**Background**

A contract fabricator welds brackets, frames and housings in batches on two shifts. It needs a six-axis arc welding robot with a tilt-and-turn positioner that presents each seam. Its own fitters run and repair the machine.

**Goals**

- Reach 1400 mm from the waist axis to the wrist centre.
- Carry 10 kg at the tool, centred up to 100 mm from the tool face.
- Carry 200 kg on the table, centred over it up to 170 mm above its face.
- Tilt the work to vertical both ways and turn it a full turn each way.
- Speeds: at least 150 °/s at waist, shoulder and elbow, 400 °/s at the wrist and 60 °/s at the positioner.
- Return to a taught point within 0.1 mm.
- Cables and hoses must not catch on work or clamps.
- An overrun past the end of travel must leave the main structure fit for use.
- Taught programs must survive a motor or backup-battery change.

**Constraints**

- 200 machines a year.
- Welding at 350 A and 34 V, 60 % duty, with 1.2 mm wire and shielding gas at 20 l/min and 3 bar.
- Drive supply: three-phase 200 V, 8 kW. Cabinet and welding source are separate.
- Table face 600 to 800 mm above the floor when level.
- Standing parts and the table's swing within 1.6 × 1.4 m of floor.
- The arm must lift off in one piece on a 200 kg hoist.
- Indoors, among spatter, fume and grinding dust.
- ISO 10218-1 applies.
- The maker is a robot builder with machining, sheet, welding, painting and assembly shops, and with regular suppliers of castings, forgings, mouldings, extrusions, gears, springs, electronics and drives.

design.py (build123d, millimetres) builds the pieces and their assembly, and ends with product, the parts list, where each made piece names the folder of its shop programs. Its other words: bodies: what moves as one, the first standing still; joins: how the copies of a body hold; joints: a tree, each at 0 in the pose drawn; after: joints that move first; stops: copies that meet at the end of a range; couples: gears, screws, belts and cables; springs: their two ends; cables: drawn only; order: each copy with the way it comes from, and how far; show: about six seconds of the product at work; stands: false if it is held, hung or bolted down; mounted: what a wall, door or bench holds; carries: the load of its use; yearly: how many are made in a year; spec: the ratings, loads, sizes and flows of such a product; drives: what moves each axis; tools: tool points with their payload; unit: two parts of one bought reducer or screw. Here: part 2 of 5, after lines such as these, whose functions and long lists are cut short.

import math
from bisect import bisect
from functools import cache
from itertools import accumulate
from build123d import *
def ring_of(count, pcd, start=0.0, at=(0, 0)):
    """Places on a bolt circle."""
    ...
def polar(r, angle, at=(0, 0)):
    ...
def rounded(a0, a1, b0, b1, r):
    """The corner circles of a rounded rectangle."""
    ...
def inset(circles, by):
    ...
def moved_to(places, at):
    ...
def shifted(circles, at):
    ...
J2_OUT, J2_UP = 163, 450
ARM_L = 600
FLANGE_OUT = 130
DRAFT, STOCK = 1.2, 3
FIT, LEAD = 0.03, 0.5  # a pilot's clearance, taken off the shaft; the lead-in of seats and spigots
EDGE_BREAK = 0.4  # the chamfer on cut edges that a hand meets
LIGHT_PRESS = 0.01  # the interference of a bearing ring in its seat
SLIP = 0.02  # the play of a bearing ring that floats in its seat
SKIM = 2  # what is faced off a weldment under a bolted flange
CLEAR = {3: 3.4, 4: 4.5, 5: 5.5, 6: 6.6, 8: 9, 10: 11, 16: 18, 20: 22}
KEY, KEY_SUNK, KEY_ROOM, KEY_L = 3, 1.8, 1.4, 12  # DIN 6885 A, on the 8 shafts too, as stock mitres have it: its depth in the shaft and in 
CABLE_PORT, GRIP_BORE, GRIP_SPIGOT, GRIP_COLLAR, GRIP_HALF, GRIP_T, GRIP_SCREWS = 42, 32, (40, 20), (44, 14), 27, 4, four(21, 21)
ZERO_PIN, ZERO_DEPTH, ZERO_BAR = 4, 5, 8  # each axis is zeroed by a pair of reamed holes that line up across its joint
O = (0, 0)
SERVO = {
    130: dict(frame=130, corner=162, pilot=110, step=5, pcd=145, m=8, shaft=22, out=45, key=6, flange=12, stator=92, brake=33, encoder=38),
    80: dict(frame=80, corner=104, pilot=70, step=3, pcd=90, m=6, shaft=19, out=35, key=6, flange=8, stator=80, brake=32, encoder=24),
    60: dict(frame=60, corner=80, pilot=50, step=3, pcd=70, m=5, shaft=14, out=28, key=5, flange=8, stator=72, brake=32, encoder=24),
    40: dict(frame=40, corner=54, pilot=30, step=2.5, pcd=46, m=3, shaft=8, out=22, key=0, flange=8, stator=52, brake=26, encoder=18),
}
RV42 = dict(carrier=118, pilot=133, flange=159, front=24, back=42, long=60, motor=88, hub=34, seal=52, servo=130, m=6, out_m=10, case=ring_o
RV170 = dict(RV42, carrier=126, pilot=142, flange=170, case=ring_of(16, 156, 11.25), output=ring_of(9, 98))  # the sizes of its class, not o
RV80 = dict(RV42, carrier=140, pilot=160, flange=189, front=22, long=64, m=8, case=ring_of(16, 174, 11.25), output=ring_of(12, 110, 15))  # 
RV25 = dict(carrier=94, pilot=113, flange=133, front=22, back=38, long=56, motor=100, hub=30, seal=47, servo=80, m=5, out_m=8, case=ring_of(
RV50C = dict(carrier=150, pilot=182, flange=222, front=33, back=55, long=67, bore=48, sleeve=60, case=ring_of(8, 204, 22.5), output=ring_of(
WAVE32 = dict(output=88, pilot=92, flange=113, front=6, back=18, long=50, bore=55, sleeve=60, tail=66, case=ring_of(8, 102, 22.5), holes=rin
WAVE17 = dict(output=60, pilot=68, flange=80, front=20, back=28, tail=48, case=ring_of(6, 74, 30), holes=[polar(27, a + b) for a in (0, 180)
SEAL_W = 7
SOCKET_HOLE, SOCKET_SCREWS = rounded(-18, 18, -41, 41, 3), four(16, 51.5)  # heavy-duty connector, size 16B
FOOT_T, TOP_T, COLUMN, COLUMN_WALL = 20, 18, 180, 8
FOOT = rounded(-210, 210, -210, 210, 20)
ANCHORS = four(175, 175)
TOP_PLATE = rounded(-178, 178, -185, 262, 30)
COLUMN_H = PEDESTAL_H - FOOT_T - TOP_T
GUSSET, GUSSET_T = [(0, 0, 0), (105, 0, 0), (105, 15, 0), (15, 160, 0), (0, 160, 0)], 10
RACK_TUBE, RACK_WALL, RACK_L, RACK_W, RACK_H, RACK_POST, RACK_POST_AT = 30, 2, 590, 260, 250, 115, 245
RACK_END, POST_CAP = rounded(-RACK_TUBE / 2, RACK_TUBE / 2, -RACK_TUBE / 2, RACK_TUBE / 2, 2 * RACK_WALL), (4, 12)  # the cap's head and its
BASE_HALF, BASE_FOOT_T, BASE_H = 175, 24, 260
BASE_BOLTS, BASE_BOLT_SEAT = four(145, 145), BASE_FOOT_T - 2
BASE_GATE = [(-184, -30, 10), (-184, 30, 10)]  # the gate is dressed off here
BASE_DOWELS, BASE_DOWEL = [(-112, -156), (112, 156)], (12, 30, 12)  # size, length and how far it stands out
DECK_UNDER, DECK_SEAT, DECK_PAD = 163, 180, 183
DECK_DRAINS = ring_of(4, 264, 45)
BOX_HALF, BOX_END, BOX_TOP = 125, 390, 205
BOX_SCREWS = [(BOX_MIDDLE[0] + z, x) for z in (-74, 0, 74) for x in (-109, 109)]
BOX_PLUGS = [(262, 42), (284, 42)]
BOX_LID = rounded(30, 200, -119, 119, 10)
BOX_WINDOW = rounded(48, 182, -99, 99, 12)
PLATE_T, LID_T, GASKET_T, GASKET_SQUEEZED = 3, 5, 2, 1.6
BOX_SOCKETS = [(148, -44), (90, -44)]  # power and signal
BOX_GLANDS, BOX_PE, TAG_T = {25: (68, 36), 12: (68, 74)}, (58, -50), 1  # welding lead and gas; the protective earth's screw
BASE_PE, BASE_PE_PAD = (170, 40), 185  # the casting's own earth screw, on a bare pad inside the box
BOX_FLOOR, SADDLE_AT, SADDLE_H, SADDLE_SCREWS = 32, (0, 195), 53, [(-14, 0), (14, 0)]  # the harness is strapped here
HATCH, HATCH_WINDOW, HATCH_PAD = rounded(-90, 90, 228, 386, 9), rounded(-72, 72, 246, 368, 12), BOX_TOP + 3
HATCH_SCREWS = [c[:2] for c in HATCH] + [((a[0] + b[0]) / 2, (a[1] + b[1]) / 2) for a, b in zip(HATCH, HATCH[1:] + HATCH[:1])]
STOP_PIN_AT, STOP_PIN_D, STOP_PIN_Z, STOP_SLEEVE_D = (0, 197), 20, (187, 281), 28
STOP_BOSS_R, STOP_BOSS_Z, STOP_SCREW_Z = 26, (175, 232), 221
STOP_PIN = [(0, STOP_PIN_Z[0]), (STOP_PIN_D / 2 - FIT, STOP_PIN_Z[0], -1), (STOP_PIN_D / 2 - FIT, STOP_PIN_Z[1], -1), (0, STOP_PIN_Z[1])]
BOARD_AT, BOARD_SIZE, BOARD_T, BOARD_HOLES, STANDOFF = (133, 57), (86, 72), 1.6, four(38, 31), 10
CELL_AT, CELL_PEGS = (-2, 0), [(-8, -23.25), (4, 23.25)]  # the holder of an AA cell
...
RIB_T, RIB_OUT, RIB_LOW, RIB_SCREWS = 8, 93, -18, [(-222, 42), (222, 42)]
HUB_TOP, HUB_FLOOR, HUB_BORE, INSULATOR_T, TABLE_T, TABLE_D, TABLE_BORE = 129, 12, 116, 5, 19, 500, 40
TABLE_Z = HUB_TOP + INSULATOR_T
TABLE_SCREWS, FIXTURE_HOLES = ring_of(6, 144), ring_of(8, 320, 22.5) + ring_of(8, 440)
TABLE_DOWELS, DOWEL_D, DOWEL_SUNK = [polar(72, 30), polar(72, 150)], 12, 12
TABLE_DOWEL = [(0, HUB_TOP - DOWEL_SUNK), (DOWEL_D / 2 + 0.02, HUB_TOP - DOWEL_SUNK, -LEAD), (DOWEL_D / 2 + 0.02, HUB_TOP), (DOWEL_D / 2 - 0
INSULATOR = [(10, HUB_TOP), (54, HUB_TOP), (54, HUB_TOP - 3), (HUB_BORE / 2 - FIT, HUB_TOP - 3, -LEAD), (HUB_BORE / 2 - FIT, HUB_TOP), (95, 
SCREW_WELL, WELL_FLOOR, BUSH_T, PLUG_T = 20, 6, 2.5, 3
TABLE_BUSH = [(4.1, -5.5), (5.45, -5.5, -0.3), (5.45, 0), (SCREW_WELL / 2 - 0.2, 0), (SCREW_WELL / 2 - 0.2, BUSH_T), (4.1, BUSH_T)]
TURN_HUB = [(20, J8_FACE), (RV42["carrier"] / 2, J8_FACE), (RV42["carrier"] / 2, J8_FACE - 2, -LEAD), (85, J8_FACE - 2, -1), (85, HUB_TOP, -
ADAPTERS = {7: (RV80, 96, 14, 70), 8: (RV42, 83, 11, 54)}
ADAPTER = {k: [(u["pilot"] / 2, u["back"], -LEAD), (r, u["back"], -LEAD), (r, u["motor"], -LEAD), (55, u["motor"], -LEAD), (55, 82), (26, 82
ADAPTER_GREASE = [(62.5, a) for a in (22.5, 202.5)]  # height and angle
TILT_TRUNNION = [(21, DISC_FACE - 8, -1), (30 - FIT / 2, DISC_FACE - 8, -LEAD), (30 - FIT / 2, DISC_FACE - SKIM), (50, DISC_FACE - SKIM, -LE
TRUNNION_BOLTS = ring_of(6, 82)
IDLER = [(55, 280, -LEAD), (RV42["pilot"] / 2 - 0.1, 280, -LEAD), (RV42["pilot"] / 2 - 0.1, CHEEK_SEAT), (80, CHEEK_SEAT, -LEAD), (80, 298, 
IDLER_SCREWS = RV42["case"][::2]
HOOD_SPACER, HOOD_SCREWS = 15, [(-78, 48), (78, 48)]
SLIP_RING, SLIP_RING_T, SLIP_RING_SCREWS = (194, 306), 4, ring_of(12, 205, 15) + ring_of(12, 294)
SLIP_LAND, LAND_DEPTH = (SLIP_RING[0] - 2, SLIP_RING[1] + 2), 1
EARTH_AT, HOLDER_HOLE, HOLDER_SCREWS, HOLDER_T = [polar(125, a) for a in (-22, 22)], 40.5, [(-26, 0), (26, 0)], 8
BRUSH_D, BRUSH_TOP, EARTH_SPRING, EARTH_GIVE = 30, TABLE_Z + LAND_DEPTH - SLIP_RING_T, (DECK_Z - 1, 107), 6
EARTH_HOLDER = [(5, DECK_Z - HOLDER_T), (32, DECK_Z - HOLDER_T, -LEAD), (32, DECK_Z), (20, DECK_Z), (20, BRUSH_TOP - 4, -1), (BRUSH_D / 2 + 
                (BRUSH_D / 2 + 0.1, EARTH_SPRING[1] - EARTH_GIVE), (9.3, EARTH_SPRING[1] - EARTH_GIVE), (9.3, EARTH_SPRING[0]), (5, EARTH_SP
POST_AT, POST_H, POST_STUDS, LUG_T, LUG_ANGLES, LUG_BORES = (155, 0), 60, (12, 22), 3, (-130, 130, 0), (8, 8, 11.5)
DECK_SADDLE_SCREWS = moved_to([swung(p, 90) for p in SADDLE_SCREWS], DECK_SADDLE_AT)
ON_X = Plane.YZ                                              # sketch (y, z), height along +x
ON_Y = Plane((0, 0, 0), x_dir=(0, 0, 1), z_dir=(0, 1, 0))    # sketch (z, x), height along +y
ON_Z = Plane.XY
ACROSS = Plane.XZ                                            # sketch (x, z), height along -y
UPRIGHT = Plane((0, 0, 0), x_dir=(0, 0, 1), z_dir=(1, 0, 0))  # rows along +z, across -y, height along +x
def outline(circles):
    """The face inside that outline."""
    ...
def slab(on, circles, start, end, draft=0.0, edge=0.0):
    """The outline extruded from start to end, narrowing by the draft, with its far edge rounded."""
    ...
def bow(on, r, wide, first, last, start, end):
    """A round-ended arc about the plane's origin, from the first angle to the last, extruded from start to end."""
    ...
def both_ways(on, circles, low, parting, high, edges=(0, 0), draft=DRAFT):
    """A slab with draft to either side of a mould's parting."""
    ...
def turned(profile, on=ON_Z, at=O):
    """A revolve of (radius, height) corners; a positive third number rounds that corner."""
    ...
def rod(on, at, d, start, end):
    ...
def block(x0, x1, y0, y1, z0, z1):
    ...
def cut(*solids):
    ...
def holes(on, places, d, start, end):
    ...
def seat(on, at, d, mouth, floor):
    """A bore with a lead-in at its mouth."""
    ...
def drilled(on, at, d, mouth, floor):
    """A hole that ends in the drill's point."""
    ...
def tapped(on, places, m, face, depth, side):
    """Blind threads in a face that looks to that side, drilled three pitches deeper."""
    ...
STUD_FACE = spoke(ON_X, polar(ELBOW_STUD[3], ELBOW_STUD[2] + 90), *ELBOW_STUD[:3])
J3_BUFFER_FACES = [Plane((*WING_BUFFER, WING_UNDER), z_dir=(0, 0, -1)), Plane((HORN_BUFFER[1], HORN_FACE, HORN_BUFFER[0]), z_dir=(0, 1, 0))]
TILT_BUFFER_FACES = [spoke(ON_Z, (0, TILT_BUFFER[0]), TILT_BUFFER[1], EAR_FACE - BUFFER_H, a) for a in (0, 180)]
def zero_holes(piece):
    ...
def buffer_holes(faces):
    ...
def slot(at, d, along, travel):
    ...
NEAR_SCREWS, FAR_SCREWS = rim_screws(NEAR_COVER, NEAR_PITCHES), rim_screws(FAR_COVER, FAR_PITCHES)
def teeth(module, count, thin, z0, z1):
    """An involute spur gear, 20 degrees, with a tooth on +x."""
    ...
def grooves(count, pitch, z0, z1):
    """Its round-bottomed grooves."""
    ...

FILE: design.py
def section(x, y0, y1, z0, z1, n, mid, slope):
    """The outline across X at x: y0 to y1 wide at height mid, z0 to z1 high; n from 2, an ellipse, to 8, nearly square."""
    y, half, edges = (y0 + y1) / 2, (y1 - y0) / 2, []
    for high in (z1 - mid, z0 - mid):
        lean = min(slope * abs(high), 0.6 * half)
        turns = [k * math.pi / 400 for k in range(401)]
        rise = [abs(math.sin(t)) ** (2 / n) if 0 < k < 400 else 0 for k, t in enumerate(turns)]
        fine = [Vector(x, y + (half - lean * r) * math.copysign(abs(math.cos(t)) ** (2 / n), math.cos(t)), mid + high * r) for t, r in zip(turns, rise)]
        run = [0, *accumulate((b - a).length for a, b in zip(fine, fine[1:]))]
        spots = [(bisect(run, s := run[-1] * k / 16) - 1, s) for k in range(1, 16)]
        points = [fine[0], *(fine[i] + (fine[i + 1] - fine[i]) * ((s - run[i]) / (run[i + 1] - run[i])) for i, s in spots), fine[-1]]
        ways = [Vector(0, -lean, way * high).normalized() * (run[-1] / 16) for way in (1, -1)]
        edges.append(Edge.make_spline(points, ways, parameters=list(range(17)), scale=False))
    return Wire(edges)


def flowing(rows, mid, wall=0.0, count=14):
    """An upright loft through rows (z, rear, front, x0, x1, n), parted at x = mid; with a wall, the room inside it."""
    steps = [b[0] - a[0] for a, b in zip(rows, rows[1:])]
    rates = [[(v - u) / h for u, v in zip(a, b)] for a, b, h in zip(rows, rows[1:], steps)]
    slopes = [rates[0], *([2 * p * q / (p + q) if p * q > 0 else 0 for p, q in zip(a, b)] for a, b in zip(rates, rates[1:])), rates[-1]]
    wires = []
    for i in range(count):
        z = rows[0][0] + i * sum(steps) / (count - 1)
        k = min(bisect([r[0] for r in rows], z), len(steps)) - 1
        t, h = (z - rows[k][0]) / steps[k], steps[k]
        r = [(1 + 2 * t) * (1 - t) ** 2 * a + t * (1 - t) ** 2 * h * p + t * t * (3 - 2 * t) * b + t * t * (t - 1) * h * q for a, b, p, q in zip(rows[k], rows[k + 1], slopes[k], slopes[k + 1])]
        wires.append(UPRIGHT * section(z, r[1] + wall, r[2] - wall, r[3] + wall, r[4] - wall, r[5], mid, math.tan(math.radians(2))))
    return Solid.make_loft(wires)


# ---------------------------------------------------------------- castings: the skin and its rooms as cast, then the machined piece
@cache
def base_skin():
    with BuildPart(mode=Mode.PRIVATE) as part:
        add(slab(ON_Z, rounded(-BASE_HALF, BASE_HALF, -BASE_HALF, BASE_HALF, 30), BASE_FOOT_T, -STOCK, DRAFT))
        add(turned([(0, BASE_FOOT_T), (BASE_HALF - 1, BASE_FOOT_T), (169.5, BASE_H, 4), (159, BASE_H, 2), (157, DECK_PAD - 6, 6), (90, DECK_PAD - 6, 3), (84, DECK_PAD + STOCK), (0, DECK_PAD + STOCK)]))
        add(slab(ON_Z, rounded(-BOX_HALF, BOX_HALF, 140, BOX_END + 50, 16), BASE_FOOT_T, BOX_TOP, DRAFT, 10) + slab(ON_Z, rounded(-BOX_HALF, BOX_HALF, 100, 200, 16), BASE_FOOT_T, DECK_UNDER, DRAFT) - rod(ON_Z, O, 330, 0, BASE_H))
        add(slab(ON_Z, [(*STOP_PIN_AT, STOP_BOSS_R), (0, 150, STOP_BOSS_R + 6)], BOX_TOP - 2, STOP_BOSS_Z[1], DRAFT, 2) - rod(ON_Z, O, 330, 0, BASE_H))
        add(slab(ON_Z, HATCH, BOX_TOP - 2, HATCH_PAD + STOCK, DRAFT))
    return part.part


@cache
def base_room():
    with BuildPart(mode=Mode.PRIVATE) as part:
        add(turned([(0, -45), (160, -45), (164, -STOCK), (164, BASE_FOOT_T), (161, DECK_UNDER + 2, 8), (82, DECK_UNDER + 2, 3), (77, DECK_UNDER - STOCK), (0, DECK_UNDER - STOCK)]))
        add(both_ways(ON_Z, rounded(-116, 116, 100, BOX_END - 12, 12), BOX_FLOOR, 44, DECK_UNDER - 10, (6, 6)))
        add(slab(ON_Z, rounded(-114.5, 114.5, 182, BOX_END - 13.5, 12), 100, BOX_TOP - 8, DRAFT, 6) - rod(ON_Y, BASE_PE, 20, 170, BASE_PE_PAD)
            - slab(ON_Z, [(*STOP_PIN_AT, STOP_BOSS_R - 2), (0, 170, STOP_BOSS_R - 2)], BOX_TOP, STOP_BOSS_Z[0], DRAFT, 6))
        add(slab(ON_Z, HATCH_WINDOW, BOX_TOP - 20, HATCH_PAD + 30, DRAFT))
        add(slab(ON_Y, BOX_WINDOW, BOX_END - 30, BOX_END + 1))
        add(base_skin() & block(-200, 200, BOX_END, 500, 0, BASE_H))
    return part.part


def make_base():
    with BuildPart() as part:
        add(base_skin())
        cut(base_room(), block(-200, 200, -200, 200, -10, 0))
        cut(rod(ON_Z, O, 180, DECK_PAD, DECK_PAD + 10), rod(ON_Z, O, 166, DECK_UNDER - 10, DECK_UNDER))
        cut(seat(ON_Z, O, RV50C["carrier"], DECK_PAD, DECK_SEAT), seat(ON_Z, O, 46, DECK_UNDER, DECK_PAD))
        cut(*holes(ON_Z, RV50C["output"], CLEAR[10], 150, 190), *holes(ON_Z, DECK_DRAINS, 9, 150, 190), *tapped(ON_Z, J1_TUBE_SCREWS, 4, DECK_UNDER, 9, -1))
        cut(*holes(ON_Z, BASE_BOLTS, CLEAR[16], -1, 30), *holes(ON_Z, BASE_BOLTS, 28, BASE_BOLT_SEAT, 30), slab(ON_Z, BASE_GATE, -1, BASE_FOOT_T + 1))
        cut(*tapped(ON_Y, BOX_SCREWS, 5, BOX_END, 7, 1), *holes(ON_X, BOX_PLUGS, 8, 110, 130), *holes(ON_Z, moved_to(SADDLE_SCREWS, SADDLE_AT), CLEAR[5], 20, 40))
        cut(*tapped(ON_Y, [BASE_PE], 5, BASE_PE_PAD, 9, 1), *holes(ON_Z, BASE_DOWELS, BASE_DOWEL[0], -1, BASE_DOWEL[2] + 2), *zero_holes("Base"))
        cut(ring(2 * DECK_GROOVE_R - DECK_GROOVE[0], 2 * DECK_GROOVE_R + DECK_GROOVE[0], DECK_SEAT - DECK_GROOVE[1], DECK_SEAT))
        cut(slab(ON_Z, inset(HATCH, -1), HATCH_PAD, HATCH_PAD + 10), *tapped(ON_Z, HATCH_SCREWS, 5, HATCH_PAD, 7, 1))
        cut(seat(ON_Z, STOP_PIN_AT, STOP_PIN_D, STOP_BOSS_Z[1], STOP_PIN_Z[0]), rod(ON_Y, (STOP_SCREW_Z, 0), 6, STOP_PIN_AT[1], STOP_PIN_AT[1] + STOP_BOSS_R))
    return part.part


@cache
def turret_skin():
    stock = both_ways(ON_X, rounded(-200, 200, SKIRT_Z - 5, MOTOR_PAD + 4, 5), -130, 0, 130)
    with BuildPart(mode=Mode.PRIVATE) as part:
        add(rod(ON_Z, O, 2 * TURRET_R, 250, 290) & both_ways(ON_X, rounded(-200, 200, TURRET_UNDER, TURRET_TOP, 5), -170, 0, 170, draft=1.05))
        add(slab(ON_Z, [(0, 0, 120), (*J1_MOTOR, 41)], TURRET_UNDER + 6, SKIRT_Z - 6) & stock)
        add(slab(ON_Z, [(50, 64, 20), (50, 152, 20), (0, 158, 20), (-48, 152, 20), (-48, 64, 20), (0, 0, 41)], TURRET_UNDER + 3, MOTOR_PAD + 6) & stock)
        add(both_ways(ON_X, TURRET_LUG, -TURRET_LUG_HALF, 0, TURRET_LUG_HALF))  # J1 stop lug
        add(slab(ON_X, DROP, 0, BARREL_NEAR + STOCK, DRAFT) + slab(ON_X, DROP, 0, -34, DRAFT) + slab(ON_X, DROP[:1], 0, BARREL_FAR - STOCK, DRAFT))
        add(flowing(NECK, 0, count=10))
    return part.part


@cache
def turret_rooms():
    far, near = BARREL_FAR - STOCK, BARREL_NEAR + STOCK
    with BuildPart(mode=Mode.PRIVATE) as shoulder:
        add(slab(ON_X, [(*J2, BARREL_ROOM), inset(DROP, 11)[1]], near, J2_FACE + RV170["motor"] + STOCK, 0, 3))
        add(slab(ON_X, [(*J2, BARREL_ROOM), inset(DROP, 11)[1]], near, near + 40, 3))
        add(turned([(0, far - 40), (80.5, far - 40), (83, far), (83, -76), (68, -76), (68, -56, 4), (17, -56), (17, 0), (0, 0)], ON_X, J2))
        add((flowing(NECK, 0, 9, 10) - rod(ON_X, J2, 2 * BARREL_R - 4, -120, J2_FACE + RV170["motor"] + STOCK)) & block(-120, 50, -300, 0, TURRET_TOP + 2, 400))
    waist = turned([(0, SKIRT_Z - 45), (85, SKIRT_Z - 45), (85, GEAR_ROOF - STOCK, 4), (22, GEAR_ROOF - STOCK), (22, MOTOR_PAD + 30), (0, MOTOR_PAD + 30)])
    waist += turned([(0, 249), (28, 249, 3), (28, MOTOR_PAD + 30), (0, MOTOR_PAD + 30)], ON_Z, J1_MOTOR) + slab(ON_Z, rounded(-16, 16, 70, 100, 3), 252, GEAR_ROOF - STOCK)
    return shoulder.part, waist


def make_turret():
    motor, pad = SERVO[130], J2_FACE + RV170["motor"]
    with BuildPart() as part:
        add(turret_skin())
        cut(*turret_rooms())
        # J2: reducer seat on the far side, motor seat and cover face on the near side
        cut(rod(ON_X, J2, 200, BARREL_FAR - 10, BARREL_FAR), slab(ON_X, inset(DROP, -2), BARREL_NEAR, BARREL_NEAR + 10))
        cut(rod(ON_X, J2, RV170["flange"] + 2, BARREL_FAR, J2_FACE + RV170["back"]), seat(ON_X, J2, RV170["pilot"], J2_FACE + RV170["back"], J2_ROOM_END))
        cut(rod(ON_X, J2, 164, pad, 0), seat(ON_X, J2, motor["pilot"], pad, pad - 6), seat(ON_X, J2, RV170["seal"], pad - 6, pad - 6 - SEAL_W), rod(ON_X, J2, 40, -60, pad))
        cut(*tapped(ON_X, moved_to(RV170["case"], J2), 6, J2_FACE + RV170["back"], 14, -1), *tapped(ON_X, ring_of(4, motor["pcd"], 45 + J2_SPIN, J2), 8, pad, 15, 1))
        cut(*tapped(ON_X, [p for p, _ in COVER_SCREWS], 4, BARREL_NEAR, 10, 1), rod(ON_Y, J2_PORT, 24, -80, -40))
        cut(block(BARREL_FAR - 1, BARREL_FAR + ZERO_LONG, -J2_OUT - 110, -J2_OUT - ZERO_FLAT, 400, 500), *holes(ON_Y, [(J2_UP + v, BARREL_FAR + u) for u, v in ZERO_HOLES], 4, -J2_OUT - 95, -J2_OUT - 80))
        cut(*holes(ON_Y, J2_GREASE, 5, J2_GREASE_Y - 28, J2_GREASE_Y), *tapped(ON_Y, J2_GREASE, 6, J2_GREASE_Y, 10, 1), *holes(ON_Z, J1_GREASE, 6, GEAR_ROOF - 1, TURRET_TOP + 1))
        # J1: reducer seat, gear room and centre bearing from below; motor seat, pinion room and seal from above
        cut(block(-130, 130, -130, 160, SKIRT_Z - 10, SKIRT_Z), block(-80, 80, -42, 185, MOTOR_PAD, MOTOR_PAD + 10))
        cut(seat(ON_Z, O, RV50C["pilot"], SKIRT_Z, SKIRT_Z + 14), rod(ON_Z, O, 176, SKIRT_Z, GEAR_ROOF), seat(ON_Z, O, 78 + SLIP, GEAR_ROOF, GEAR_ROOF + 10), rod(ON_Z, O, 70, GEAR_ROOF, GEAR_ROOF + 12))
        cut(rod(ON_Z, O, 50, GEAR_ROOF, MOTOR_PAD), seat(ON_Z, O, 62, MOTOR_PAD, MOTOR_PAD - SEAL_W))
        cut(seat(ON_Z, J1_MOTOR, motor["pilot"], MOTOR_PAD, MOTOR_PAD - 6), rod(ON_Z, J1_MOTOR, PINION_ROOM, 246, MOTOR_PAD))
        cut(*tapped(ON_Z, RV50C["case"], 8, SKIRT_Z, 15, -1), *tapped(ON_Z, ring_of(4, motor["pcd"], 45, J1_MOTOR), 8, MOTOR_PAD, 15, 1))
        cut(block(BRACKET_X, 80, 30, 185, BRACKET_Z[0] - 1, MOTOR_PAD + 1), *tapped(ON_X, BRACKET_SCREWS, 5, BRACKET_X, 8, 1), *holes(ON_Z, TURRET_TIES, 16, 255, 285))
        # lifting eye, harness saddle and zeroing holes
        cut(rod(ON_Z, BARREL_EYE, EYE_SEAT_D, EYE_SEAT, EYE_SEAT + 10), *tapped(ON_Z, [BARREL_EYE], 16, EYE_SEAT, EYE_DEPTH, 1))
        cut(rod(ON_Z, CLAMP_AT, 48, CLAMP_SEAT, MOTOR_PAD), *holes(ON_Z, CLAMP_SCREWS, CLEAR[5], 255, 285), *holes(ON_Z, CLAMP_SCREWS, 11, 255, CLAMP_UNDER), *zero_holes("Turret"))
    return part.part


@cache
def shoulder_cover_skin(wall=0):
    """With a wall, the room inside it."""
    rim, knee = inset(DROP, 1.5), COVER_KNEE - 0.35 * wall
    with BuildPart(mode=Mode.PRIVATE) as part:
        levels = [(BARREL_NEAR - STOCK, wall), (knee, wall + (knee - BARREL_NEAR) * math.tan(math.radians(DRAFT))), (COVER_END - wall, 24 + 0.5 * wall)]
        loft([ON_X.offset(x) * outline(inset(rim, by)) for x, by in levels], ruled=True)
        fillet(part.edges().filter_by(lambda e: e.bounding_box().size.X < 0.1 and e.center().X > BARREL_NEAR), 8 - 0.6 * wall)
        if wall:
            cut(*[turned([(0, 60), (12.5, 60), (15, COVER_END), (0, COVER_END)], ON_X, p) for p, _ in COVER_SCREWS])
    return part.part


def make_shoulder_cover():
    with BuildPart() as part:
        add(shoulder_cover_skin())
        cut(shoulder_cover_skin(COVER_WALL), block(0, BARREL_NEAR, -300, 0, 250, 600))
        cut(*holes(ON_X, [p for p, _ in COVER_SCREWS], 16, COVER_SEAT, COVER_END + 1))
        cut(*holes(ON_X, [p for p, _ in COVER_SCREWS], CLEAR[4], BARREL_NEAR - 1, COVER_SEAT))
    return part.part


@cache
def arm_skin():
    with BuildPart(mode=Mode.PRIVATE) as part:
        add(flowing(SHANK, ARM_PARTING, count=16))
        for hub in HUBS:
            far, near, lean = hub["cast"], hub["inner"] + STOCK, math.tan(math.radians(DRAFT))
            add(turned([(0, far), (hub["r"] - (ARM_PARTING - far) * lean, far, 5), (hub["r"], ARM_PARTING), (hub["r"] - (near - ARM_PARTING) * lean, near), (0, near)], ON_X, hub["at"]))
        add(slab(ON_X, inset(ARM_LUG, -1.1), ARM_PARTING, HUBS[1]["inner"] - 2, DRAFT))
        add([both_ways(ON_X, rounded(y - 22, y + STOCK, z - PORT_PAD, z + PORT_PAD, 3), ARM_PARTING - PORT_PAD, ARM_PARTING, ARM_PARTING + PORT_PAD) for z, y in ARM_PORTS])
    return part.part


@cache
def arm_room():
    with BuildPart(mode=Mode.PRIVATE) as part:
        add(flowing(SHANK, ARM_PARTING, SHANK_WALL, 16) & block(-300, 0, -100, 100, 52, ARM_L - 36))
        for hub in HUBS:
            far, r = hub["cast"], hub["cup"] / 2
            add(turned([(0, far - 40), (r - 3, far - 40), (r, far), (r, hub["floor"] - STOCK, 4), (0, hub["floor"] - STOCK)], ON_X, hub["at"]))
        cut(turned(HUB_COLLAR, ON_X))
        add([rod(ON_Y, (z, ARM_PARTING), CABLE_PORT, 20, 110) for z, _ in ARM_PORTS])
    return part.part


def make_lower_arm():
    with BuildPart() as part:
        add(arm_skin())
        cut(arm_room())
        for hub in HUBS:
            at, drive = hub["at"], hub["drive"]
            cut(rod(ON_X, at, 2 * hub["r"] + 2, hub["cast"] - 7, hub["outer"]), rod(ON_X, at, 2 * hub["r"] + 2, hub["inner"], hub["inner"] + 10))
            cut(seat(ON_X, at, drive["carrier"], hub["inner"], hub["face"]), rod(ON_X, at, hub["spot"], hub["floor"] - 10, hub["floor"]) - rod(ON_X, at, HUB_BOSS, -200, 0))
            cut(*holes(ON_X, moved_to(HUB_TIES, at), 9, hub["floor"] - 10, hub["face"]), *[drilled(ON_X, p, 14, hub["face"], hub["face"] - TIE_SUNK) for p in moved_to(HUB_TIES, at)])
            cut(*holes(ON_X, moved_to(drive["output"], at), CLEAR[drive["out_m"]], hub["floor"] - 1, hub["inner"]), *tapped(ON_X, moved_to(hub["cap"], at), 4, hub["outer"], 9, -1))
        inner = HUBS[0]["inner"]
        cut(block(ARM_PARTING - 21, inner, ARM_GATE, 110, -30, 30), block(inner - ZERO_SHORT, inner + 1, -110, -ZERO_FLAT, -50, 50), *tapped(ON_Y, [(v, inner - u) for u, v in ZERO_HOLES], 4, -ZERO_FLAT, 9, -1))
        cut(bow(ON_X, J2_STOP_R, J2_GROOVE_W, *J2_GROOVE, inner + 1, J2_GROOVE_FLOOR))
        cut(*holes(ON_X, STOP_PLUGS, STOP_PLUG_SEAT, J2_GROOVE_FLOOR - STOP_PLUG_SUNK, J2_GROOVE_FLOOR), *zero_holes("Lower arm"))
        for z, y in ARM_PORTS:
            cut(block(ARM_PARTING - PORT_PAD - 1, ARM_PARTING + PORT_PAD + 1, y, y + 10, z - PORT_PAD - 1, z + PORT_PAD + 1), *tapped(ON_Y, moved_to(GRIP_SCREWS, (z, ARM_PARTING)), 4, y, PORT_WALL, 1))
    return part.part


@cache
def elbow_skin():
    far = ELBOW_NECK - STOCK
    with BuildPart(mode=Mode.PRIVATE) as part:
        add(both_ways(ON_X, ELBOW_BOX, far, ELBOW_PARTING, 75))
        add(slab(ON_Y, [(30, -220, 0), (226, -220, 0), (222.5, ELBOW_PARTING, 0), (*J4, 69), (103.5, ELBOW_SIDE + 8, -8), (30, ELBOW_SIDE, 0)], -250, -100), mode=Mode.INTERSECT)
        add(slab(ON_X, ELBOW_WING, ELBOW_PARTING, ELBOW_FAR - STOCK, DRAFT))
        add(both_ways(ON_X, [(0, 0, ELBOW_R), (-125, 74, 6), (-162, 62, 6)], far, ELBOW_PARTING, ELBOW_NEAR, (0, 3)))
        add(slab(ON_X, rounded(-44, 44, -44, 44, 12), ELBOW_NEAR - 2, J3_FACE + RV25["motor"] + STOCK, 2))
        add(slab(ON_X, slot((0, SHELF_SCREWS[0][1]), 20, 0, SHELF_SCREWS[1][0]), ELBOW_NEAR - 2, ELBOW_NEAR + STOCK + 1, 3))
        add(slab(ON_X, HORN, ELBOW_PARTING, HORN_END, DRAFT))
        cut(turned([(0, far - 1), (64.5, far - 1), (63.5, -70), (53.5, -70), (52.5, ELBOW_PARTING - 0.5, 4), (0, ELBOW_PARTING - 0.5)], ON_X))
    return part.part


@cache
def elbow_rooms():
    far = ELBOW_FAR - STOCK
    with BuildPart(mode=Mode.PRIVATE) as cables:
        add(slab(ON_X, ELBOW_WINDOW, far, far - 40, 3) + slab(ON_X, ELBOW_WINDOW, far, -68, 0, 6))
        add(both_ways(ON_X, [(-90, 24, 9), (-82, 52, 12), (-138, 64, 8)], -92, -60, -33, (4, 4)))
        add(both_ways(ON_X, rounded(-192, -126, 57, 82, 9), -72, -40, 45, (4, 4)))
    bore = turned([(0, -250), (42, -250), (42, -194, 3), (59, -194, 5), (59, -146, 5), (42, -146, 3), (42, -95), (0, -95)], ON_Y, J4)
    return cables.part, bore


def make_elbow():
    motor, pad, back = SERVO[80], J3_FACE + RV25["motor"], J3_FACE + RV25["back"]
    height, end, width, depth = ELBOW_GROOVE
    with BuildPart() as part:
        add(elbow_skin())
        cut(*elbow_rooms())
        cut(block(-210, 80, -250, ELBOW_FRONT, 30, 230), block(-110, 80, ELBOW_REAR, -100, 96, 230), slab(ON_X, BELT_RELIEF, -45, 80), block(-210, ELBOW_FAR, -240, -140, 30, 230))
        # J3
        cut(rod(ON_X, O, 2 * ELBOW_R + 2, ELBOW_NECK - 10, ELBOW_NECK), rod(ON_X, O, RV25["flange"] + 2, ELBOW_NECK, back), seat(ON_X, O, RV25["pilot"], back, -43))
        cut(block(pad, pad + 10, -50, 50, -46, 46), seat(ON_X, O, motor["pilot"], pad, pad - 4), seat(ON_X, O, RV25["seal"], pad - 4, pad - 4 - SEAL_W), rod(ON_X, O, 36, -50, pad))
        cut(*tapped(ON_X, RV25["case"], 5, back, 16, -1), *tapped(ON_X, ring_of(4, motor["pcd"], 45), 6, pad, 14, 1))
        cut(block(SHELF_X, 0, -40, 40, 48, 80), *tapped(ON_X, SHELF_SCREWS, 6, SHELF_X, 12, 1), *holes(ON_Y, J3_GREASE, 5, J3_GREASE_Y - 28, J3_GREASE_Y), *tapped(ON_Y, J3_GREASE, 6, J3_GREASE_Y, 12, 1))
        # J4
        cut(seat(ON_Y, J4, WAVE32["pilot"], ELBOW_FRONT, -190), rod(ON_Y, J4, 91.5, -150, -143), seat(ON_Y, J4, 90 + SLIP, -143, ELBOW_REAR))
        cut(*tapped(ON_Y, moved_to(WAVE32["case"], J4), 5, ELBOW_FRONT, 14, -1), *tapped(ON_Y, BELT_PLATE_SCREWS, 5, ELBOW_REAR, 10, 1))
        cut(slab(ON_Y, [(height, end, width / 2), (height, -210, width / 2)], ELBOW_FRONT - 1, ELBOW_FRONT + depth))
        cut(*[slab(ON_Y, [(*p, REBATE_W / 2), (*q, REBATE_W / 2)], ELBOW_FRONT - 1, ELBOW_FRONT + REBATE_DEPTH) for p, q in zip(ELBOW_REBATE, ELBOW_REBATE[1:])])
        cut(*tapped(ON_X, WING_SCREWS, 4, ELBOW_FAR, 9, -1), *tapped(ON_Y, SLEEVE_PORTS, 25, SLEEVE_WALL, 20, 1), *holes(ON_Y, SLEEVE_PORTS, 40, SLEEVE_WALL, -145))
        cut(*buffer_holes(J3_BUFFER_FACES), *tapped(STUD_FACE, [O], 8, 0, 12, 1), *zero_holes("Elbow"))
    return part.part


def belt_lid_casting():
    """Its skin and its room."""
    joint = ELBOW_REAR + BELT_PLATE_T - STOCK
    bosses = [turned([(0, joint - 1), (7.5, joint - 1), (8.5, BELT_LID_END), (0, BELT_LID_END)], ON_Y, p) for p in BELT_LID_SCREWS]
    return slab(ON_Y, BELT_CASE, joint, BELT_LID_END, 2, 6), slab(ON_Y, inset(BELT_CASE, 4.5), joint, BELT_LID_END - 4.5, 2, 3) - bosses


def make_belt_lid():
    face, (skin, room) = ELBOW_REAR + BELT_PLATE_T, belt_lid_casting()
    with BuildPart() as part:
        add(skin)
        cut(room, block(-80, 180, face - 10, face, 70, 230), rod(ON_Y, J4, 56, face, BELT_LID_END + 1))
        cut(*holes(ON_Y, BELT_LID_SCREWS, CLEAR[4], face - 1, BELT_LID_END), *holes(ON_Y, BELT_LID_SCREWS, 8, face + 23, BELT_LID_END + 1))
    return part.part


@cache
def forearm_skin():
    with BuildPart(mode=Mode.PRIVATE) as part:
        add(both_ways(ON_X, BEAM, FAR_FACE - STOCK, 0, NEAR_FACE + STOCK, draft=1.05))
        add(turned([(0, 80), (TUBE_R - 1, 80), (TUBE_R, ROOT_FLANGE[0] - 6, 3), (ROOT_R, ROOT_FLANGE[0] + 3, 2), (ROOT_R, ROOT), (0, ROOT)], ON_Y)
            & both_ways(ON_X, rounded(0, ROOT_FLANGE[1] + STOCK, -70, 70, 2), -70, 0, 70))
        add(rod(ON_Y, O, 94, ROOT_FLANGE[1], ROOT + 5) & both_ways(ON_X, rounded(0, ROOT + STOCK, -70, 70, 2), -70, 0, 70))
        cut(*[slab(ON_X, CHEEK_POCKET, face + side * 4, side * POCKET_FLOOR, 3, 3) for face, side in ((NEAR_FACE, 1), (FAR_FACE, -1))])
    return part.part

@cache
def forearm_room():
    with BuildPart(mode=Mode.PRIVATE) as part:
        add(block(FAR_IN, NEAR_IN, -60, 80, -80, 120) - turned([(0, FAR_IN - 1), (43.5, FAR_IN - 1), (43.5, FAR_BOSS, 2), (0, FAR_BOSS)], ON_X))
        add(slab(ON_Z, rounded(-WINDOW_HALF, WINDOW_HALF, 0, BRIDGE, 20), -80, 120) + slab(ON_Z, rounded(-WINDOW_HALF, WINDOW_HALF, 0, WINDOW_END, 43), -80, 0))
        add(slab(ON_X, [(70, -70, 0), (150, -70, 0), (70, -14, 0)], FAR_IN, NEAR_IN))
        add(turned([(0, 70), (TUBE_ROOM, 70), (TUBE_ROOM, ROOT_FLOOR - STOCK, 4), (23, ROOT_FLOOR - STOCK), (23, ROOT + 45), (0, ROOT + 45)], ON_Y) - block(-60, 60, BRIDGE, ROOT_FLANGE[0] - 8, 39, 60))
        add([slab(ON_X, shifted(rounded(-22.5, 22.5, -22, 22, 5), at), FAR_FACE - 40, NEAR_FACE + 40) for at in (J5_MOTOR, J6_MOTOR)])
        add([slab(ON_X, BEAM_POCKET, FAR_FACE - 40, NEAR_FACE + 40), rod(ON_X, O, WRIST_CORE, FAR_FACE - 40, NEAR_FACE + 40)])
        add(slab(ON_Z, rounded(18, 42, J5_MOTOR[0] - 14, J5_MOTOR[0] + 14, 6), 22, 50))  # way for the J5 motor's leads
        add(slab(ON_X, rounded(J6_MOTOR[0] - 14, J6_MOTOR[0] + 14, 39, 56, 6), FAR_FACE - 40, -24) + slab(ON_Z, rounded(-44, -23, J6_MOTOR[0] - 13, J6_MOTOR[0] + 13, 6), 22, 50))
    return part.part


def make_forearm():
    flange = J5_FACE - WAVE17["front"]
    with BuildPart() as part:
        add(forearm_skin())
        cut(forearm_room())
        cut(block(NEAR_FACE, 100, -60, 340, -60, 120), block(-100, FAR_FACE, -60, 340, -60, 120))
        # J4 flange
        cut(block(-70, 70, ROOT, ROOT + 10, -70, 70), rod(ON_Y, O, 130, ROOT_FLANGE[1], ROOT + 1) - rod(ON_Y, O, WAVE32["output"], ROOT_FLANGE[1], ROOT + 1))
        cut(seat(ON_Y, O, 60, ROOT, ROOT - 6), rod(ON_Y, O, 52, ROOT_FLOOR - 5, ROOT), rod(ON_Y, O, 87, ROOT_FLOOR - 6, ROOT_FLOOR))
        cut(*holes(ON_Y, WAVE32["holes"], CLEAR[6], ROOT_FLOOR - 1, ROOT + 1))
        # J5 seats
        cut(rod(ON_X, O, WAVE17["flange"] + 1, FAR_FACE - 1, flange), seat(ON_X, O, WAVE17["pilot"], flange, FAR_BOSS + 1), *tapped(ON_X, WAVE17["case"], 3, flange, 9, -1))
        cut(seat(ON_X, O, 65 + SLIP, NEAR_FACE, NEAR_IN - 1), *zero_holes("Forearm"))  # the trunnion's bearing floats; the reducer alone locates the wrist
        for at, face, side in ((J5_MOTOR, FAR_FACE, -1), (J6_MOTOR, NEAR_FACE, 1)):
            floor = face - side * PLATE_SUNK
            cut(slab(ON_X, shifted(PLATE_POCKET, at), floor, face + side), *tapped(ON_X, moved_to(MOTOR_PLATE_SCREWS, at), 4, floor, 9, side))
            cut(*tapped(ON_X, SIDE_SCREWS, 4, face, 7, side))
    return part.part


def side_cover_casting(face, end):
    """Its skin and its room."""
    side = math.copysign(1, end)
    joint, rim = face - side * STOCK, inset(BEAM, 1.2)
    bosses = [turned([(0, joint - side), (7.2, joint - side), (7.8, end), (0, end)], ON_X, p) for p in SIDE_SCREWS]
    return slab(ON_X, rim, joint, end, SIDE_DRAFT, 3.5), slab(ON_X, inset(rim, SIDE_WALL), joint, end - side * SIDE_WALL, SIDE_DRAFT, 2) - bosses


def side_cover(face, end):
    side, (skin, room) = math.copysign(1, end), side_cover_casting(face, end)
    with BuildPart(mode=Mode.PRIVATE) as part:
        add(skin)
        cut(room, rod(ON_X, (140, 30), 500, face, 0))
        cut(*holes(ON_X, SIDE_SCREWS, CLEAR[4], face - side, end), *holes(ON_X, SIDE_SCREWS, 7.5, face + side * 14, end + side))
    return part.part


def make_near_arm_cover():
    return side_cover(NEAR_FACE, NEAR_END)


def make_far_arm_cover():
    return side_cover(FAR_FACE, FAR_END)


@cache
def wrist_skin():
    with BuildPart(mode=Mode.PRIVATE) as part:
        add(turned([(0, RING_FACE - STOCK), (RING_R, RING_FACE - STOCK), (RING_R, RING_TOP - 2.5, 4), (0, RING_TOP)]))
        add(turned([(0, RING_FACE - STOCK), (LOBE_FOOT[0], RING_FACE - STOCK), (*LOBE_FOOT, 3), (LOBE_R, LOBE_FOOT[1] + 4, 3), (LOBE_R, LOBE_TOP + 3), (0, LOBE_TOP + 3)], ON_Z, LOBE))
        add(turned([(0, 30), (21, 30, 3), (23.8, 44), (23.8, WRIST_NEAR + 3), (0, WRIST_NEAR + 3)], ON_X))
        add(turned([(0, TIP_BEARING - 5), (11, TIP_BEARING - 4.5, 2), (12.5, 32), (0, 32)], ON_X))
        add(both_ways(ON_Y, rounded(RING_FACE - 2.8, LOBE_TOP + 2.6, -70, WRIST_NEAR + 2.6, 1.5), -60, 0, 60), mode=Mode.INTERSECT)
        add(slab(ON_X, [(0, 0, DISC_R), (-24, RING_TOP - 6, 4), (24, RING_TOP - 6, 4)], DISC_OUT - 3, DISC_IN + 3) & both_ways(ON_Y, rounded(-90, 60, DISC_OUT - 2.5, DISC_IN + 2.5, 4), -50, 0, 50))
    return part.part


def wrist_room():
    return turned([(0, RING_END - 35), (32, RING_END - 35), (32, -79, 3), (0, -79)])


def make_wrist():
    with BuildPart() as part:
        add(wrist_skin())
        cut(wrist_room())
        cut(block(-60, 70, -60, 60, RING_END - 5, RING_FACE), block(0, 70, -30, 30, LOBE_TOP, 40), block(WRIST_NEAR, 70, -30, 30, -30, 30))
        cut(block(DISC_OUT - 5, DISC_OUT, -50, 50, -52, 50), block(DISC_IN, DISC_IN + 5, -50, 50, -40, 50))
        cut(seat(ON_X, O, WAVE17["output"], DISC_OUT, J5_FACE), *holes(ON_X, WAVE17["holes"], CLEAR[3], DISC_OUT, DISC_IN + 1))
        # cross shaft and pinion shaft
        cut(seat(ON_X, O, 30, WRIST_NEAR, LOBE[0]), *tapped(ON_X, TRUNNION_SCREWS, 3, WRIST_NEAR, 7, 1))
        cut(rod(ON_X, O, 18, TIP_MOUTH, LOBE[0]), seat(ON_X, O, 16 - LIGHT_PRESS, TIP_MOUTH, TIP_BEARING), rod(ON_X, O, 13, TIP_BEARING - 1, LOBE[0]))
        cut(seat(ON_Z, LOBE, 30, LOBE_TOP, -24), rod(ON_Z, ECCENTRIC_AT, ECCENTRIC_D, ECCENTRIC_Z[0], -20), rod(ON_Z, LOBE, 19, J6_GEAR_Z[0] - 0.6, 0))
        cut(*holes(ON_X, [(ECCENTRIC + y, SLEEVE_SCREW) for y in ECCENTRIC_SCREWS], 4, LOBE[0], 70))
        # flange
        cut(seat(ON_Z, O, 80, RING_FACE, J6_BEARING + 13), rod(ON_Z, O, 70, RING_END, GEAR_ROOM_TOP), slab(ON_Z, GUIDE_KEY, -80, HUB_ROOF), rod(ON_Z, O, 40, -80, -60))
        cut(*tapped(ON_Z, CAP_SCREWS, 4, RING_FACE, 11, -1), *zero_holes("Wrist"))
    return part.part


# ---------------------------------------------------------------- turned pieces and gears
def lathe_piece(profile, *cuts):
    with BuildPart(mode=Mode.PRIVATE) as part:
        add(turned(profile))
        if cuts:
            cut(*cuts)
    return part.part


def radial(z, d, angle=90):
    """A hole from outside to the axis."""
    return rod(ON_X, (0, z), d, 0, 90).moved(Rot(0, 0, angle))


def flat_at(r, z0, z1, angle=90):
    """A flat for a set screw, r from the axis."""
    return block(r, r + 3, -10, 10, z0, z1).moved(Rot(0, 0, angle))


def gear(profile, module, count, thin, zone, *cuts):
    with BuildPart(mode=Mode.PRIVATE) as part:
        add(turned(profile))
        cut(rod(ON_Z, O, module * (count + 4), *zone) - teeth(module, count, thin, zone[0] - 1, zone[1] + 1))
        if cuts:
            cut(*cuts)
    return part.part


def keyway(size):
    return block(0, size[1], -size[0] / 2, size[0] / 2, -400, 400)


def keyseat(r, z, long):
    """The seat of a round-ended key, on +x."""
    return slab(ON_X, slot((0, z), KEY, 90, (long - KEY) / 2), r - KEY_SUNK, r + KEY)


def make_waist_tube():
    return lathe_piece(J1_TUBE, ring(2 * TUBE_GROOVE_R, 50, TUBE_RING_Z - TUBE_GROOVE[0] / 2, TUBE_RING_Z + TUBE_GROOVE[0] / 2), *holes(ON_Z, J1_TUBE_SCREWS, CLEAR[4], 150, 170))


def make_stop_pin():
    return lathe_piece(STOP_PIN)


def make_centre_gear():
    return gear(CENTRE_GEAR, J1_MODULE, J1_WHEEL, J1_THIN, GEAR_Z, keyway(CENTRE_KEYWAY))


def make_waist_pinion():
    return gear(PINION, J1_MODULE, J1_PINION, J1_THIN, PINION_Z, keyway(PINION_KEYWAY), radial(PINION_SCREW, 6))


def make_nose_ring():
    return lathe_piece(NOSE, *holes(ON_Z, WAVE32["case"], CLEAR[5], 0, 40), *holes(ON_Z, WAVE32["case"], 9.5, 23, 40))


def make_hollow_pulley():
    return lathe_piece(J4_PULLEY, *grooves(J4_TEETH[0], 5, *J4_PULLEY_Y), radial(J4_SET_SCREW, 4, 0), radial(J4_SET_SCREW, 4, 90))


def make_cable_tube():
    return lathe_piece(J4_TUBE, *holes(ON_Z, WAVE32["holes"], CLEAR[6], -SPINDLE_T, 0))


def make_wrist_trunnion():
    return lathe_piece(TRUNNION, *holes(ON_Z, TRUNNION_SCREWS, CLEAR[3], 60, 80), *holes(ON_Z, TRUNNION_SCREWS, 6, 74, 80))


def make_cross_shaft():
    return lathe_piece(CROSS_SHAFT, *[keyseat(*key) for key in CROSS_KEYS])


def make_pinion_shaft():
    return gear(PINION_SHAFT, J6_MODULE, J6_PINION, J6_THIN, J6_GEAR_Z, keyseat(*PINION_KEY))


def make_eccentric_sleeve():
    bore = (0, -ECCENTRIC)
    return lathe_piece(ECCENTRIC_SLEEVE, seat(ON_Z, bore, 22 - LIGHT_PRESS, ECCENTRIC_Z[1], SHAFT_BEARINGS[1]), rod(ON_Z, bore, 19, *ECCENTRIC_Z),
                       flat_at(ECCENTRIC_FLAT, SLEEVE_SCREW - FLAT_W / 2, SLEEVE_SCREW + FLAT_W / 2, 0))


def make_bearing_sleeve():
    return lathe_piece(SHAFT_SLEEVE)


def make_flange_gear():
    return gear(FLANGE_GEAR, J6_MODULE, J6_WHEEL, J6_THIN, J6_GEAR_Z, keyway((KEY, FLANGE_KEY[0] + KEY_ROOM)))


def make_flange_nut():
    wide, deep, long = NUT_SLOT
    slots = [slab(ON_Z, slot(polar(NUT_R - deep + wide, a), wide, a, wide / 2), NUT_Z[1] - long, NUT_Z[1]) for a in (0, 90, 180, 270)]
    return lathe_piece(FLANGE_NUT, *slots, radial(NUT_SCREW, 4, 45))


def make_tool_flange():
    return lathe_piece(TOOL_FLANGE, ring(2 * RELIEF[0], 60, *RELIEF[1:]), keyseat(*FLANGE_KEY), *holes(ON_Z, TORCH_SCREWS, 4, -140, -120),
                       rod(ON_Z, TORCH_DOWELS[0], TORCH_DOWEL[0] - LIGHT_PRESS, -140, -120), *zero_holes("Tool flange"))


def make_cable_guide():
    wide, end = GUIDE_SLOT
    return lathe_piece(CABLE_GUIDE, rod(ON_Z, O, 70, HUB_END, HUB_ROOF) - slab(ON_Z, inset(GUIDE_KEY, 0.1), HUB_END, HUB_ROOF), block(-wide / 2, wide / 2, -25, 0, CABLE_GUIDE[0][1], end))


def make_torch_insulator():
    (d, long), low = TORCH_DOWEL, TORCH_DISC[0][1]
    return lathe_piece(TORCH_DISC, *holes(ON_Z, [*TORCH_SCREWS, SENSOR_HOLE], CLEAR[4], -140, -120),
                       rod(ON_Z, TORCH_DOWELS[0], d, -FLANGE_OUT - long / 2 - 0.3, -FLANGE_OUT), rod(ON_Z, TORCH_DOWELS[1], d, low, low + long / 2 + 0.3))


def make_torch_mount():
    top = TORCH_MOUNT[-1][1]
    return lathe_piece(TORCH_MOUNT, *holes(ON_Z, TORCH_SCREWS, 7.2, -150, -130), rod(ON_Z, SENSOR_HOLE, 5.5, -150, -130), radial(TORCH_CLAMP_Z, 6, 45),
                       rod(ON_Z, TORCH_DOWELS[1], TORCH_DOWEL[0] - LIGHT_PRESS, -150, -130), rod(ON_Z, O, 16, top - NIPPLE_DEPTH - 1, top),
                       radial(NIPPLE_LOCK[0], 4), drilled(ON_Y, (NIPPLE_LOCK[0], 0), CLEAR[4], 40, NIPPLE_LOCK[1]))


def make_torch_bush():
    return lathe_piece(TORCH_BUSH)


def motor_adapter(k):
    u, _, sunk, floor = ADAPTERS[k]
    return lathe_piece(ADAPTER[k], *holes(ON_Z, u["case"], CLEAR[u["m"]], 30, 100), *holes(ON_Z, u["case"], sunk, floor, 100), *tapped(ON_Z, ring_of(4, SERVO[130]["pcd"], 0), 8, u["motor"], 15, 1),
                       *[rod(ON_X, (0, z), 6, 0, 100).moved(Rot(0, 0, a)) for z, a in ADAPTER_GREASE])


def make_tilt_adapter():
    return motor_adapter(7)


def make_motor_adapter():
    return motor_adapter(8)


def make_tilt_trunnion():
    return lathe_piece(TILT_TRUNNION, *holes(ON_Z, TRUNNION_BOLTS, CLEAR[8], 250, 280))


def make_idler_housing():
    return lathe_piece(IDLER, *holes(ON_Z, IDLER_SCREWS, CLEAR[6], 280, 300))


def make_table_hub():
    return lathe_piece(TURN_HUB, *holes(ON_Z, RV42["output"], CLEAR[10], 90, 130), *tapped(ON_Z, TABLE_SCREWS, 8, HUB_TOP, 17, 1), *holes(ON_Z, TABLE_DOWELS, DOWEL_D, HUB_TOP - DOWEL_SUNK - 1, HUB_TOP))


def make_table_insulator():
    return lathe_piece(INSULATOR, *holes(ON_Z, TABLE_SCREWS, CLEAR[8], HUB_TOP, TABLE_Z), *holes(ON_Z, TABLE_DOWELS, DOWEL_D + 0.2, HUB_TOP, TABLE_Z))


def make_table_dowel():
    return lathe_piece(TABLE_DOWEL)


def make_table_bush():
    return lathe_piece(TABLE_BUSH)


def make_earth_holder():
    return lathe_piece(EARTH_HOLDER, *holes(ON_Z, HOLDER_SCREWS, CLEAR[5], DECK_Z - HOLDER_T, DECK_Z))


def make_earth_spring():
    return lathe_piece([(7.4, 0), (9, 0), (9, EARTH_SPRING[1] - EARTH_SPRING[0]), (7.4, EARTH_SPRING[1] - EARTH_SPRING[0])])


def make_wrist_cap():
    with BuildPart() as part:
        add(slab(ON_Z, WRIST_CAP, CAP_END, RING_FACE - CAP_GAP))
        cut(seat(ON_Z, O, 70, CAP_END, RING_END), rod(ON_Z, O, 80 + FIT, RING_END, RING_FACE), *holes(ON_Z, CAP_SCREWS, CLEAR[4], CAP_END, RING_FACE))
        cut(*[slab(ON_Z, [(*p, CAP_NOTCH / 2), (1.3 * p[0], 1.3 * p[1], CAP_NOTCH / 2)], CAP_END - 1, CAP_END + 5) for p in CAP_SCREWS])
    return part.part


def make_shoulder_stop():
    sunk, deep = J2_DOG_SUNK
    return lathe_piece(J2_STOP, bow(ON_Z, J2_STOP_R, J2_DOG_HOLLOW, *J2_STOP_GAP, J2_STOP_T, J2_STOP_H), *holes(ON_Z, RV170["case"], CLEAR[6], 0, J2_STOP_H), *holes(ON_Z, J2_DOG_SCREWS, sunk, J2_STOP_H - deep, J2_STOP_H))


def make_tilt_stop():
    with BuildPart() as part:
        add(slab(ON_Z, TILT_STOP, 0, TILT_STOP_T))
        cut(*holes(ON_Z, TILT_STOP_SCREWS, 10, 0, TILT_STOP_T), *buffer_holes(TILT_BUFFER_FACES))
    return part.part


# ---------------------------------------------------------------- plates, lying on z = 0
TOP_FACE, BOTH_FACES = (-1,), (0, -1)


def circles(places, d):
    return [[(*p, d / 2)] for p in places]


def plate(edge, t, *openings, broken=()):
    """broken lists the faces whose rim is chamfered."""
    with BuildPart(mode=Mode.PRIVATE) as part:
        with BuildSketch():
            add(outline(edge))
            for opening in openings:
                add(outline(opening), mode=Mode.SUBTRACT)
        extrude(amount=t)
        for face in broken:
            chamfer(part.faces().sort_by(Axis.Z)[face].outer_wire().edges(), EDGE_BREAK)
    return part.part


def machined(piece, *cuts):
    with BuildPart(mode=Mode.PRIVATE) as part:
        add(piece)
        cut(*cuts)
    return part.part


def socket_openings(places):
    return [shifted(SOCKET_HOLE, p) for p in places]


def socket_screws(places):
    return [q for p in places for q in moved_to(SOCKET_SCREWS, p)]


def make_pedestal_foot():
    return plate(FOOT, FOOT_T, *circles(ANCHORS, CLEAR[20]), *circles([O], 100), broken=TOP_FACE)


def make_pedestal_top():
    return plate(TOP_PLATE, TOP_T, *circles(BASE_BOLTS, 16), *circles(BASE_DOWELS, BASE_DOWEL[0] - SLIP), *circles([O], 100), broken=BOTH_FACES)


def make_gusset():
    return plate(GUSSET, GUSSET_T)


def square_tube(size, wall, long):
    half = size / 2
    return plate(rounded(-half, half, -half, half, 2 * wall), long, rounded(wall - half, half - wall, wall - half, half - wall, wall))


def make_column():
    return square_tube(COLUMN, COLUMN_WALL, COLUMN_H)


RACK_LENGTHS = {"rail": RACK_L, "tie": RACK_W - RACK_TUBE, "leg": RACK_H - RACK_TUBE, "post": RACK_POST}


def make_frame_rail():
    return square_tube(RACK_TUBE, RACK_WALL, RACK_LENGTHS["rail"])


def make_frame_tie():
    return square_tube(RACK_TUBE, RACK_WALL, RACK_LENGTHS["tie"])


def make_frame_leg():
    return square_tube(RACK_TUBE, RACK_WALL, RACK_LENGTHS["leg"])


def make_frame_post():
    return square_tube(RACK_TUBE, RACK_WALL, RACK_LENGTHS["post"])


def make_rail_end():
    return plate(RACK_END, RACK_WALL)


def make_hatch_lid():
    return plate(HATCH, PLATE_T, *circles(HATCH_SCREWS, CLEAR[5]))


def make_hatch_gasket():
    return plate(HATCH, GASKET_T, HATCH_WINDOW, *circles(HATCH_SCREWS, CLEAR[5]))


def make_connector_plate():
    return plate(BOX_LID, LID_T, *socket_openings(BOX_SOCKETS), *[[(*p, m / 2)] for m, p in BOX_GLANDS.items()], *circles([BOX_PE], 5), *circles(BOX_SCREWS, CLEAR[5]),
                 *circles(socket_screws(BOX_SOCKETS), 4), *circles(moved_to(BOARD_HOLES, BOARD_AT), 3))


def make_box_gasket():
    return plate(BOX_LID, GASKET_T, BOX_WINDOW, *circles(BOX_SCREWS, CLEAR[5]))


def make_battery_board():
    return plate(rounded(-BOARD_SIZE[0] / 2, BOARD_SIZE[0] / 2, -BOARD_SIZE[1] / 2, BOARD_SIZE[1] / 2, 0), BOARD_T, *circles(BOARD_HOLES, 3.2), *circles(CELL_PEGS, 2.6))


def zero_plate(long):
    return rounded(0, long, -ZERO_H / 2, ZERO_H / 2, 2)


def make_long_zero_plate():
    return plate(zero_plate(ZERO_LONG), ZERO_T, *circles(ZERO_HOLES, CLEAR[4]))


def make_short_zero_plate():
    return plate(zero_plate(ZERO_SHORT), ZERO_T, *circles(ZERO_HOLES, CLEAR[4]))


def hub_cap(hub):
    return plate([(0, 0, hub["lid"] / 2)], CAP_T, *circles(hub["cap"], CLEAR[4]))


def make_shoulder_cap():
    return hub_cap(HUBS[0])


def make_elbow_cap():
    return hub_cap(HUBS[1])


def make_elbow_lid():
    return plate(WING_LID, CAP_T, *circles(WING_SCREWS + JUNCTION_SCREWS, CLEAR[4]))


BELT_PLATE_OPENINGS = [[(*J4, 44)], [(*J4_MOTOR, SERVO[60]["pilot"] / 2 + 0.2)], *(slot(p, 6, 90, 1) for p in BELT_PLATE_SCREWS)]


def make_belt_plate():
    return plate(BELT_CASE, BELT_PLATE_T, *BELT_PLATE_OPENINGS, *circles(ring_of(4, SERVO[60]["pcd"], 45, J4_MOTOR), 5), *circles(BELT_LID_SCREWS, 4))


MOTOR_PLATE_OPENINGS = [[(0, 0, SERVO[40]["pilot"] / 2 + 0.15)], *(slot(p, CLEAR[4], 0, PLATE_TRAVEL) for p in MOTOR_PLATE_SCREWS)]


def make_motor_plate():
    return plate(MOTOR_PLATE, PLATE_T, *MOTOR_PLATE_OPENINGS, *circles(ring_of(4, SERVO[40]["pcd"], 45), 3))


def make_sole_plate():
    return plate(SOLE, SOLE_T, SOLE_WINDOW, *circles(SOLE_ANCHORS, CLEAR[16]), broken=TOP_FACE)

def cheek(pilot, flange, cover_screws, *openings):
    return machined(plate(CHEEK, CHEEK_T, *circles(CHEEK_TIES, 9), *openings, broken=BOTH_FACES), rod(ON_Z, O, flange + 2, CHEEK_T - SKIM, CHEEK_T), seat(ON_Z, O, pilot, CHEEK_T - SKIM, 0),
                    *tapped(ON_Z, cover_screws, 5, CHEEK_T, 11, 1), *tapped(ACROSS, CHEEK_EYES, 10, -CHEEK_TOP, 18, -1))


def make_drive_cheek():
    return cheek(RV80["pilot"], RV80["flange"], FAR_SCREWS, CHEEK_WINDOW, *circles(RV80["case"], 8))


def make_idler_cheek():
    return machined(cheek(RV42["pilot"], 2 * IDLER[3][0], [*NEAR_SCREWS, CHEEK_PE], *circles(IDLER_SCREWS, 6), *circles(TILT_STOP_SCREWS, CLEAR[10]), *circles([TILT_ZERO], ZERO_BAR), *circles([CHEEK_PORT], CABLE_PORT)),
                    *tapped(ON_Z, moved_to(GRIP_SCREWS, CHEEK_PORT), 4, CHEEK_T, 10, 1))


def make_front_apron():
    return plate(APRON, APRON_T)


def swapped(shapes):
    """Openings given as (z, x), for a plate that is drawn in x and z."""
    return [[(b, a, r) for a, b, r in shape[::-1]] for shape in shapes]


APRON_OPENINGS = swapped(socket_openings(APRON_SOCKETS))
APRON_THREADS = [(x, z) for z, x in socket_screws(APRON_SOCKETS)]
TRAY = rounded(-CHEEK_IN, CHEEK_IN, APRON_T - HALF_DEPTH, HALF_DEPTH - APRON_T, 0)


def make_rear_apron():
    return plate(APRON, APRON_T, *APRON_OPENINGS, *circles(APRON_THREADS, 4), *circles([APRON_GLAND[::-1]], 25))


def make_tray():
    return plate(TRAY, TRAY_T, *circles([TRAY_HOLE_AT], TRAY_HOLE))


def make_drive_disc():
    return machined(plate([(0, 0, DISC_D / 2)], DISC_T, *circles(RV80["output"], CLEAR[10]), *circles(DISC_PINS, 9)), seat(ON_Z, O, RV80["carrier"], DISC_T, DISC_T - 2), *holes(ON_Z, RV80["output"], 18, 0, DISC_SUNK))


def make_idler_disc():
    return machined(plate(IDLER_DISC, DISC_T, *circles(TRUNNION_BOLTS, 8), *circles(DISC_PINS, 9), *circles([TILT_ZERO], ZERO_BAR)), rod(ON_Z, O, 102, DISC_T - SKIM, DISC_T), seat(ON_Z, O, 60, DISC_T - SKIM, 0))


HOLDER_THREADS = [p for at in EARTH_AT for p in moved_to(HOLDER_SCREWS, at)]


def make_cradle_deck():
    return machined(plate(CRADLE_DECK, DECK_T, *circles(RV42["case"], 6), *circles(DECK_TIES, 9), *circles(EARTH_AT, HOLDER_HOLE), *circles([TURN_ZERO], ZERO_BAR), *circles(DECK_SADDLE_SCREWS, CLEAR[5]), broken=BOTH_FACES),
                    rod(ON_Z, O, RV42["flange"] + 2, 0, SKIM), seat(ON_Z, O, RV42["pilot"], SKIM, DECK_T), *tapped(ON_Z, HOLDER_THREADS, 5, 0, 10, -1), *tapped(ON_Z, [POST_AT], 8, 0, POST_STUDS[0] + 1, -1))


RIB = rounded(-CRADLE_HALF, CRADLE_HALF, RIB_LOW, DECK_Z, 0)


def make_cradle_rib():
    return plate(RIB, RIB_T, *circles(RIB_SCREWS + HOOD_SCREWS, 5))


def make_table():
    return machined(plate([(0, 0, TABLE_D / 2)], TABLE_T, *circles(TABLE_SCREWS, 11), *circles(TABLE_DOWELS, DOWEL_D), *circles([TURN_ZERO], ZERO_BAR), broken=BOTH_FACES), seat(ON_Z, O, TABLE_BORE, TABLE_T, 0),
                    *[seat(ON_Z, p, SCREW_WELL, TABLE_T, WELL_FLOOR) for p in TABLE_SCREWS], *[seat(ON_Z, p, 10, TABLE_T, TABLE_T - 1) for p in FIXTURE_HOLES], *tapped(ON_Z, FIXTURE_HOLES, 10, TABLE_T, 10, 1),
                    ring(*SLIP_LAND, 0, LAND_DEPTH), *tapped(ON_Z, SLIP_RING_SCREWS, 4, LAND_DEPTH, 9, -1))
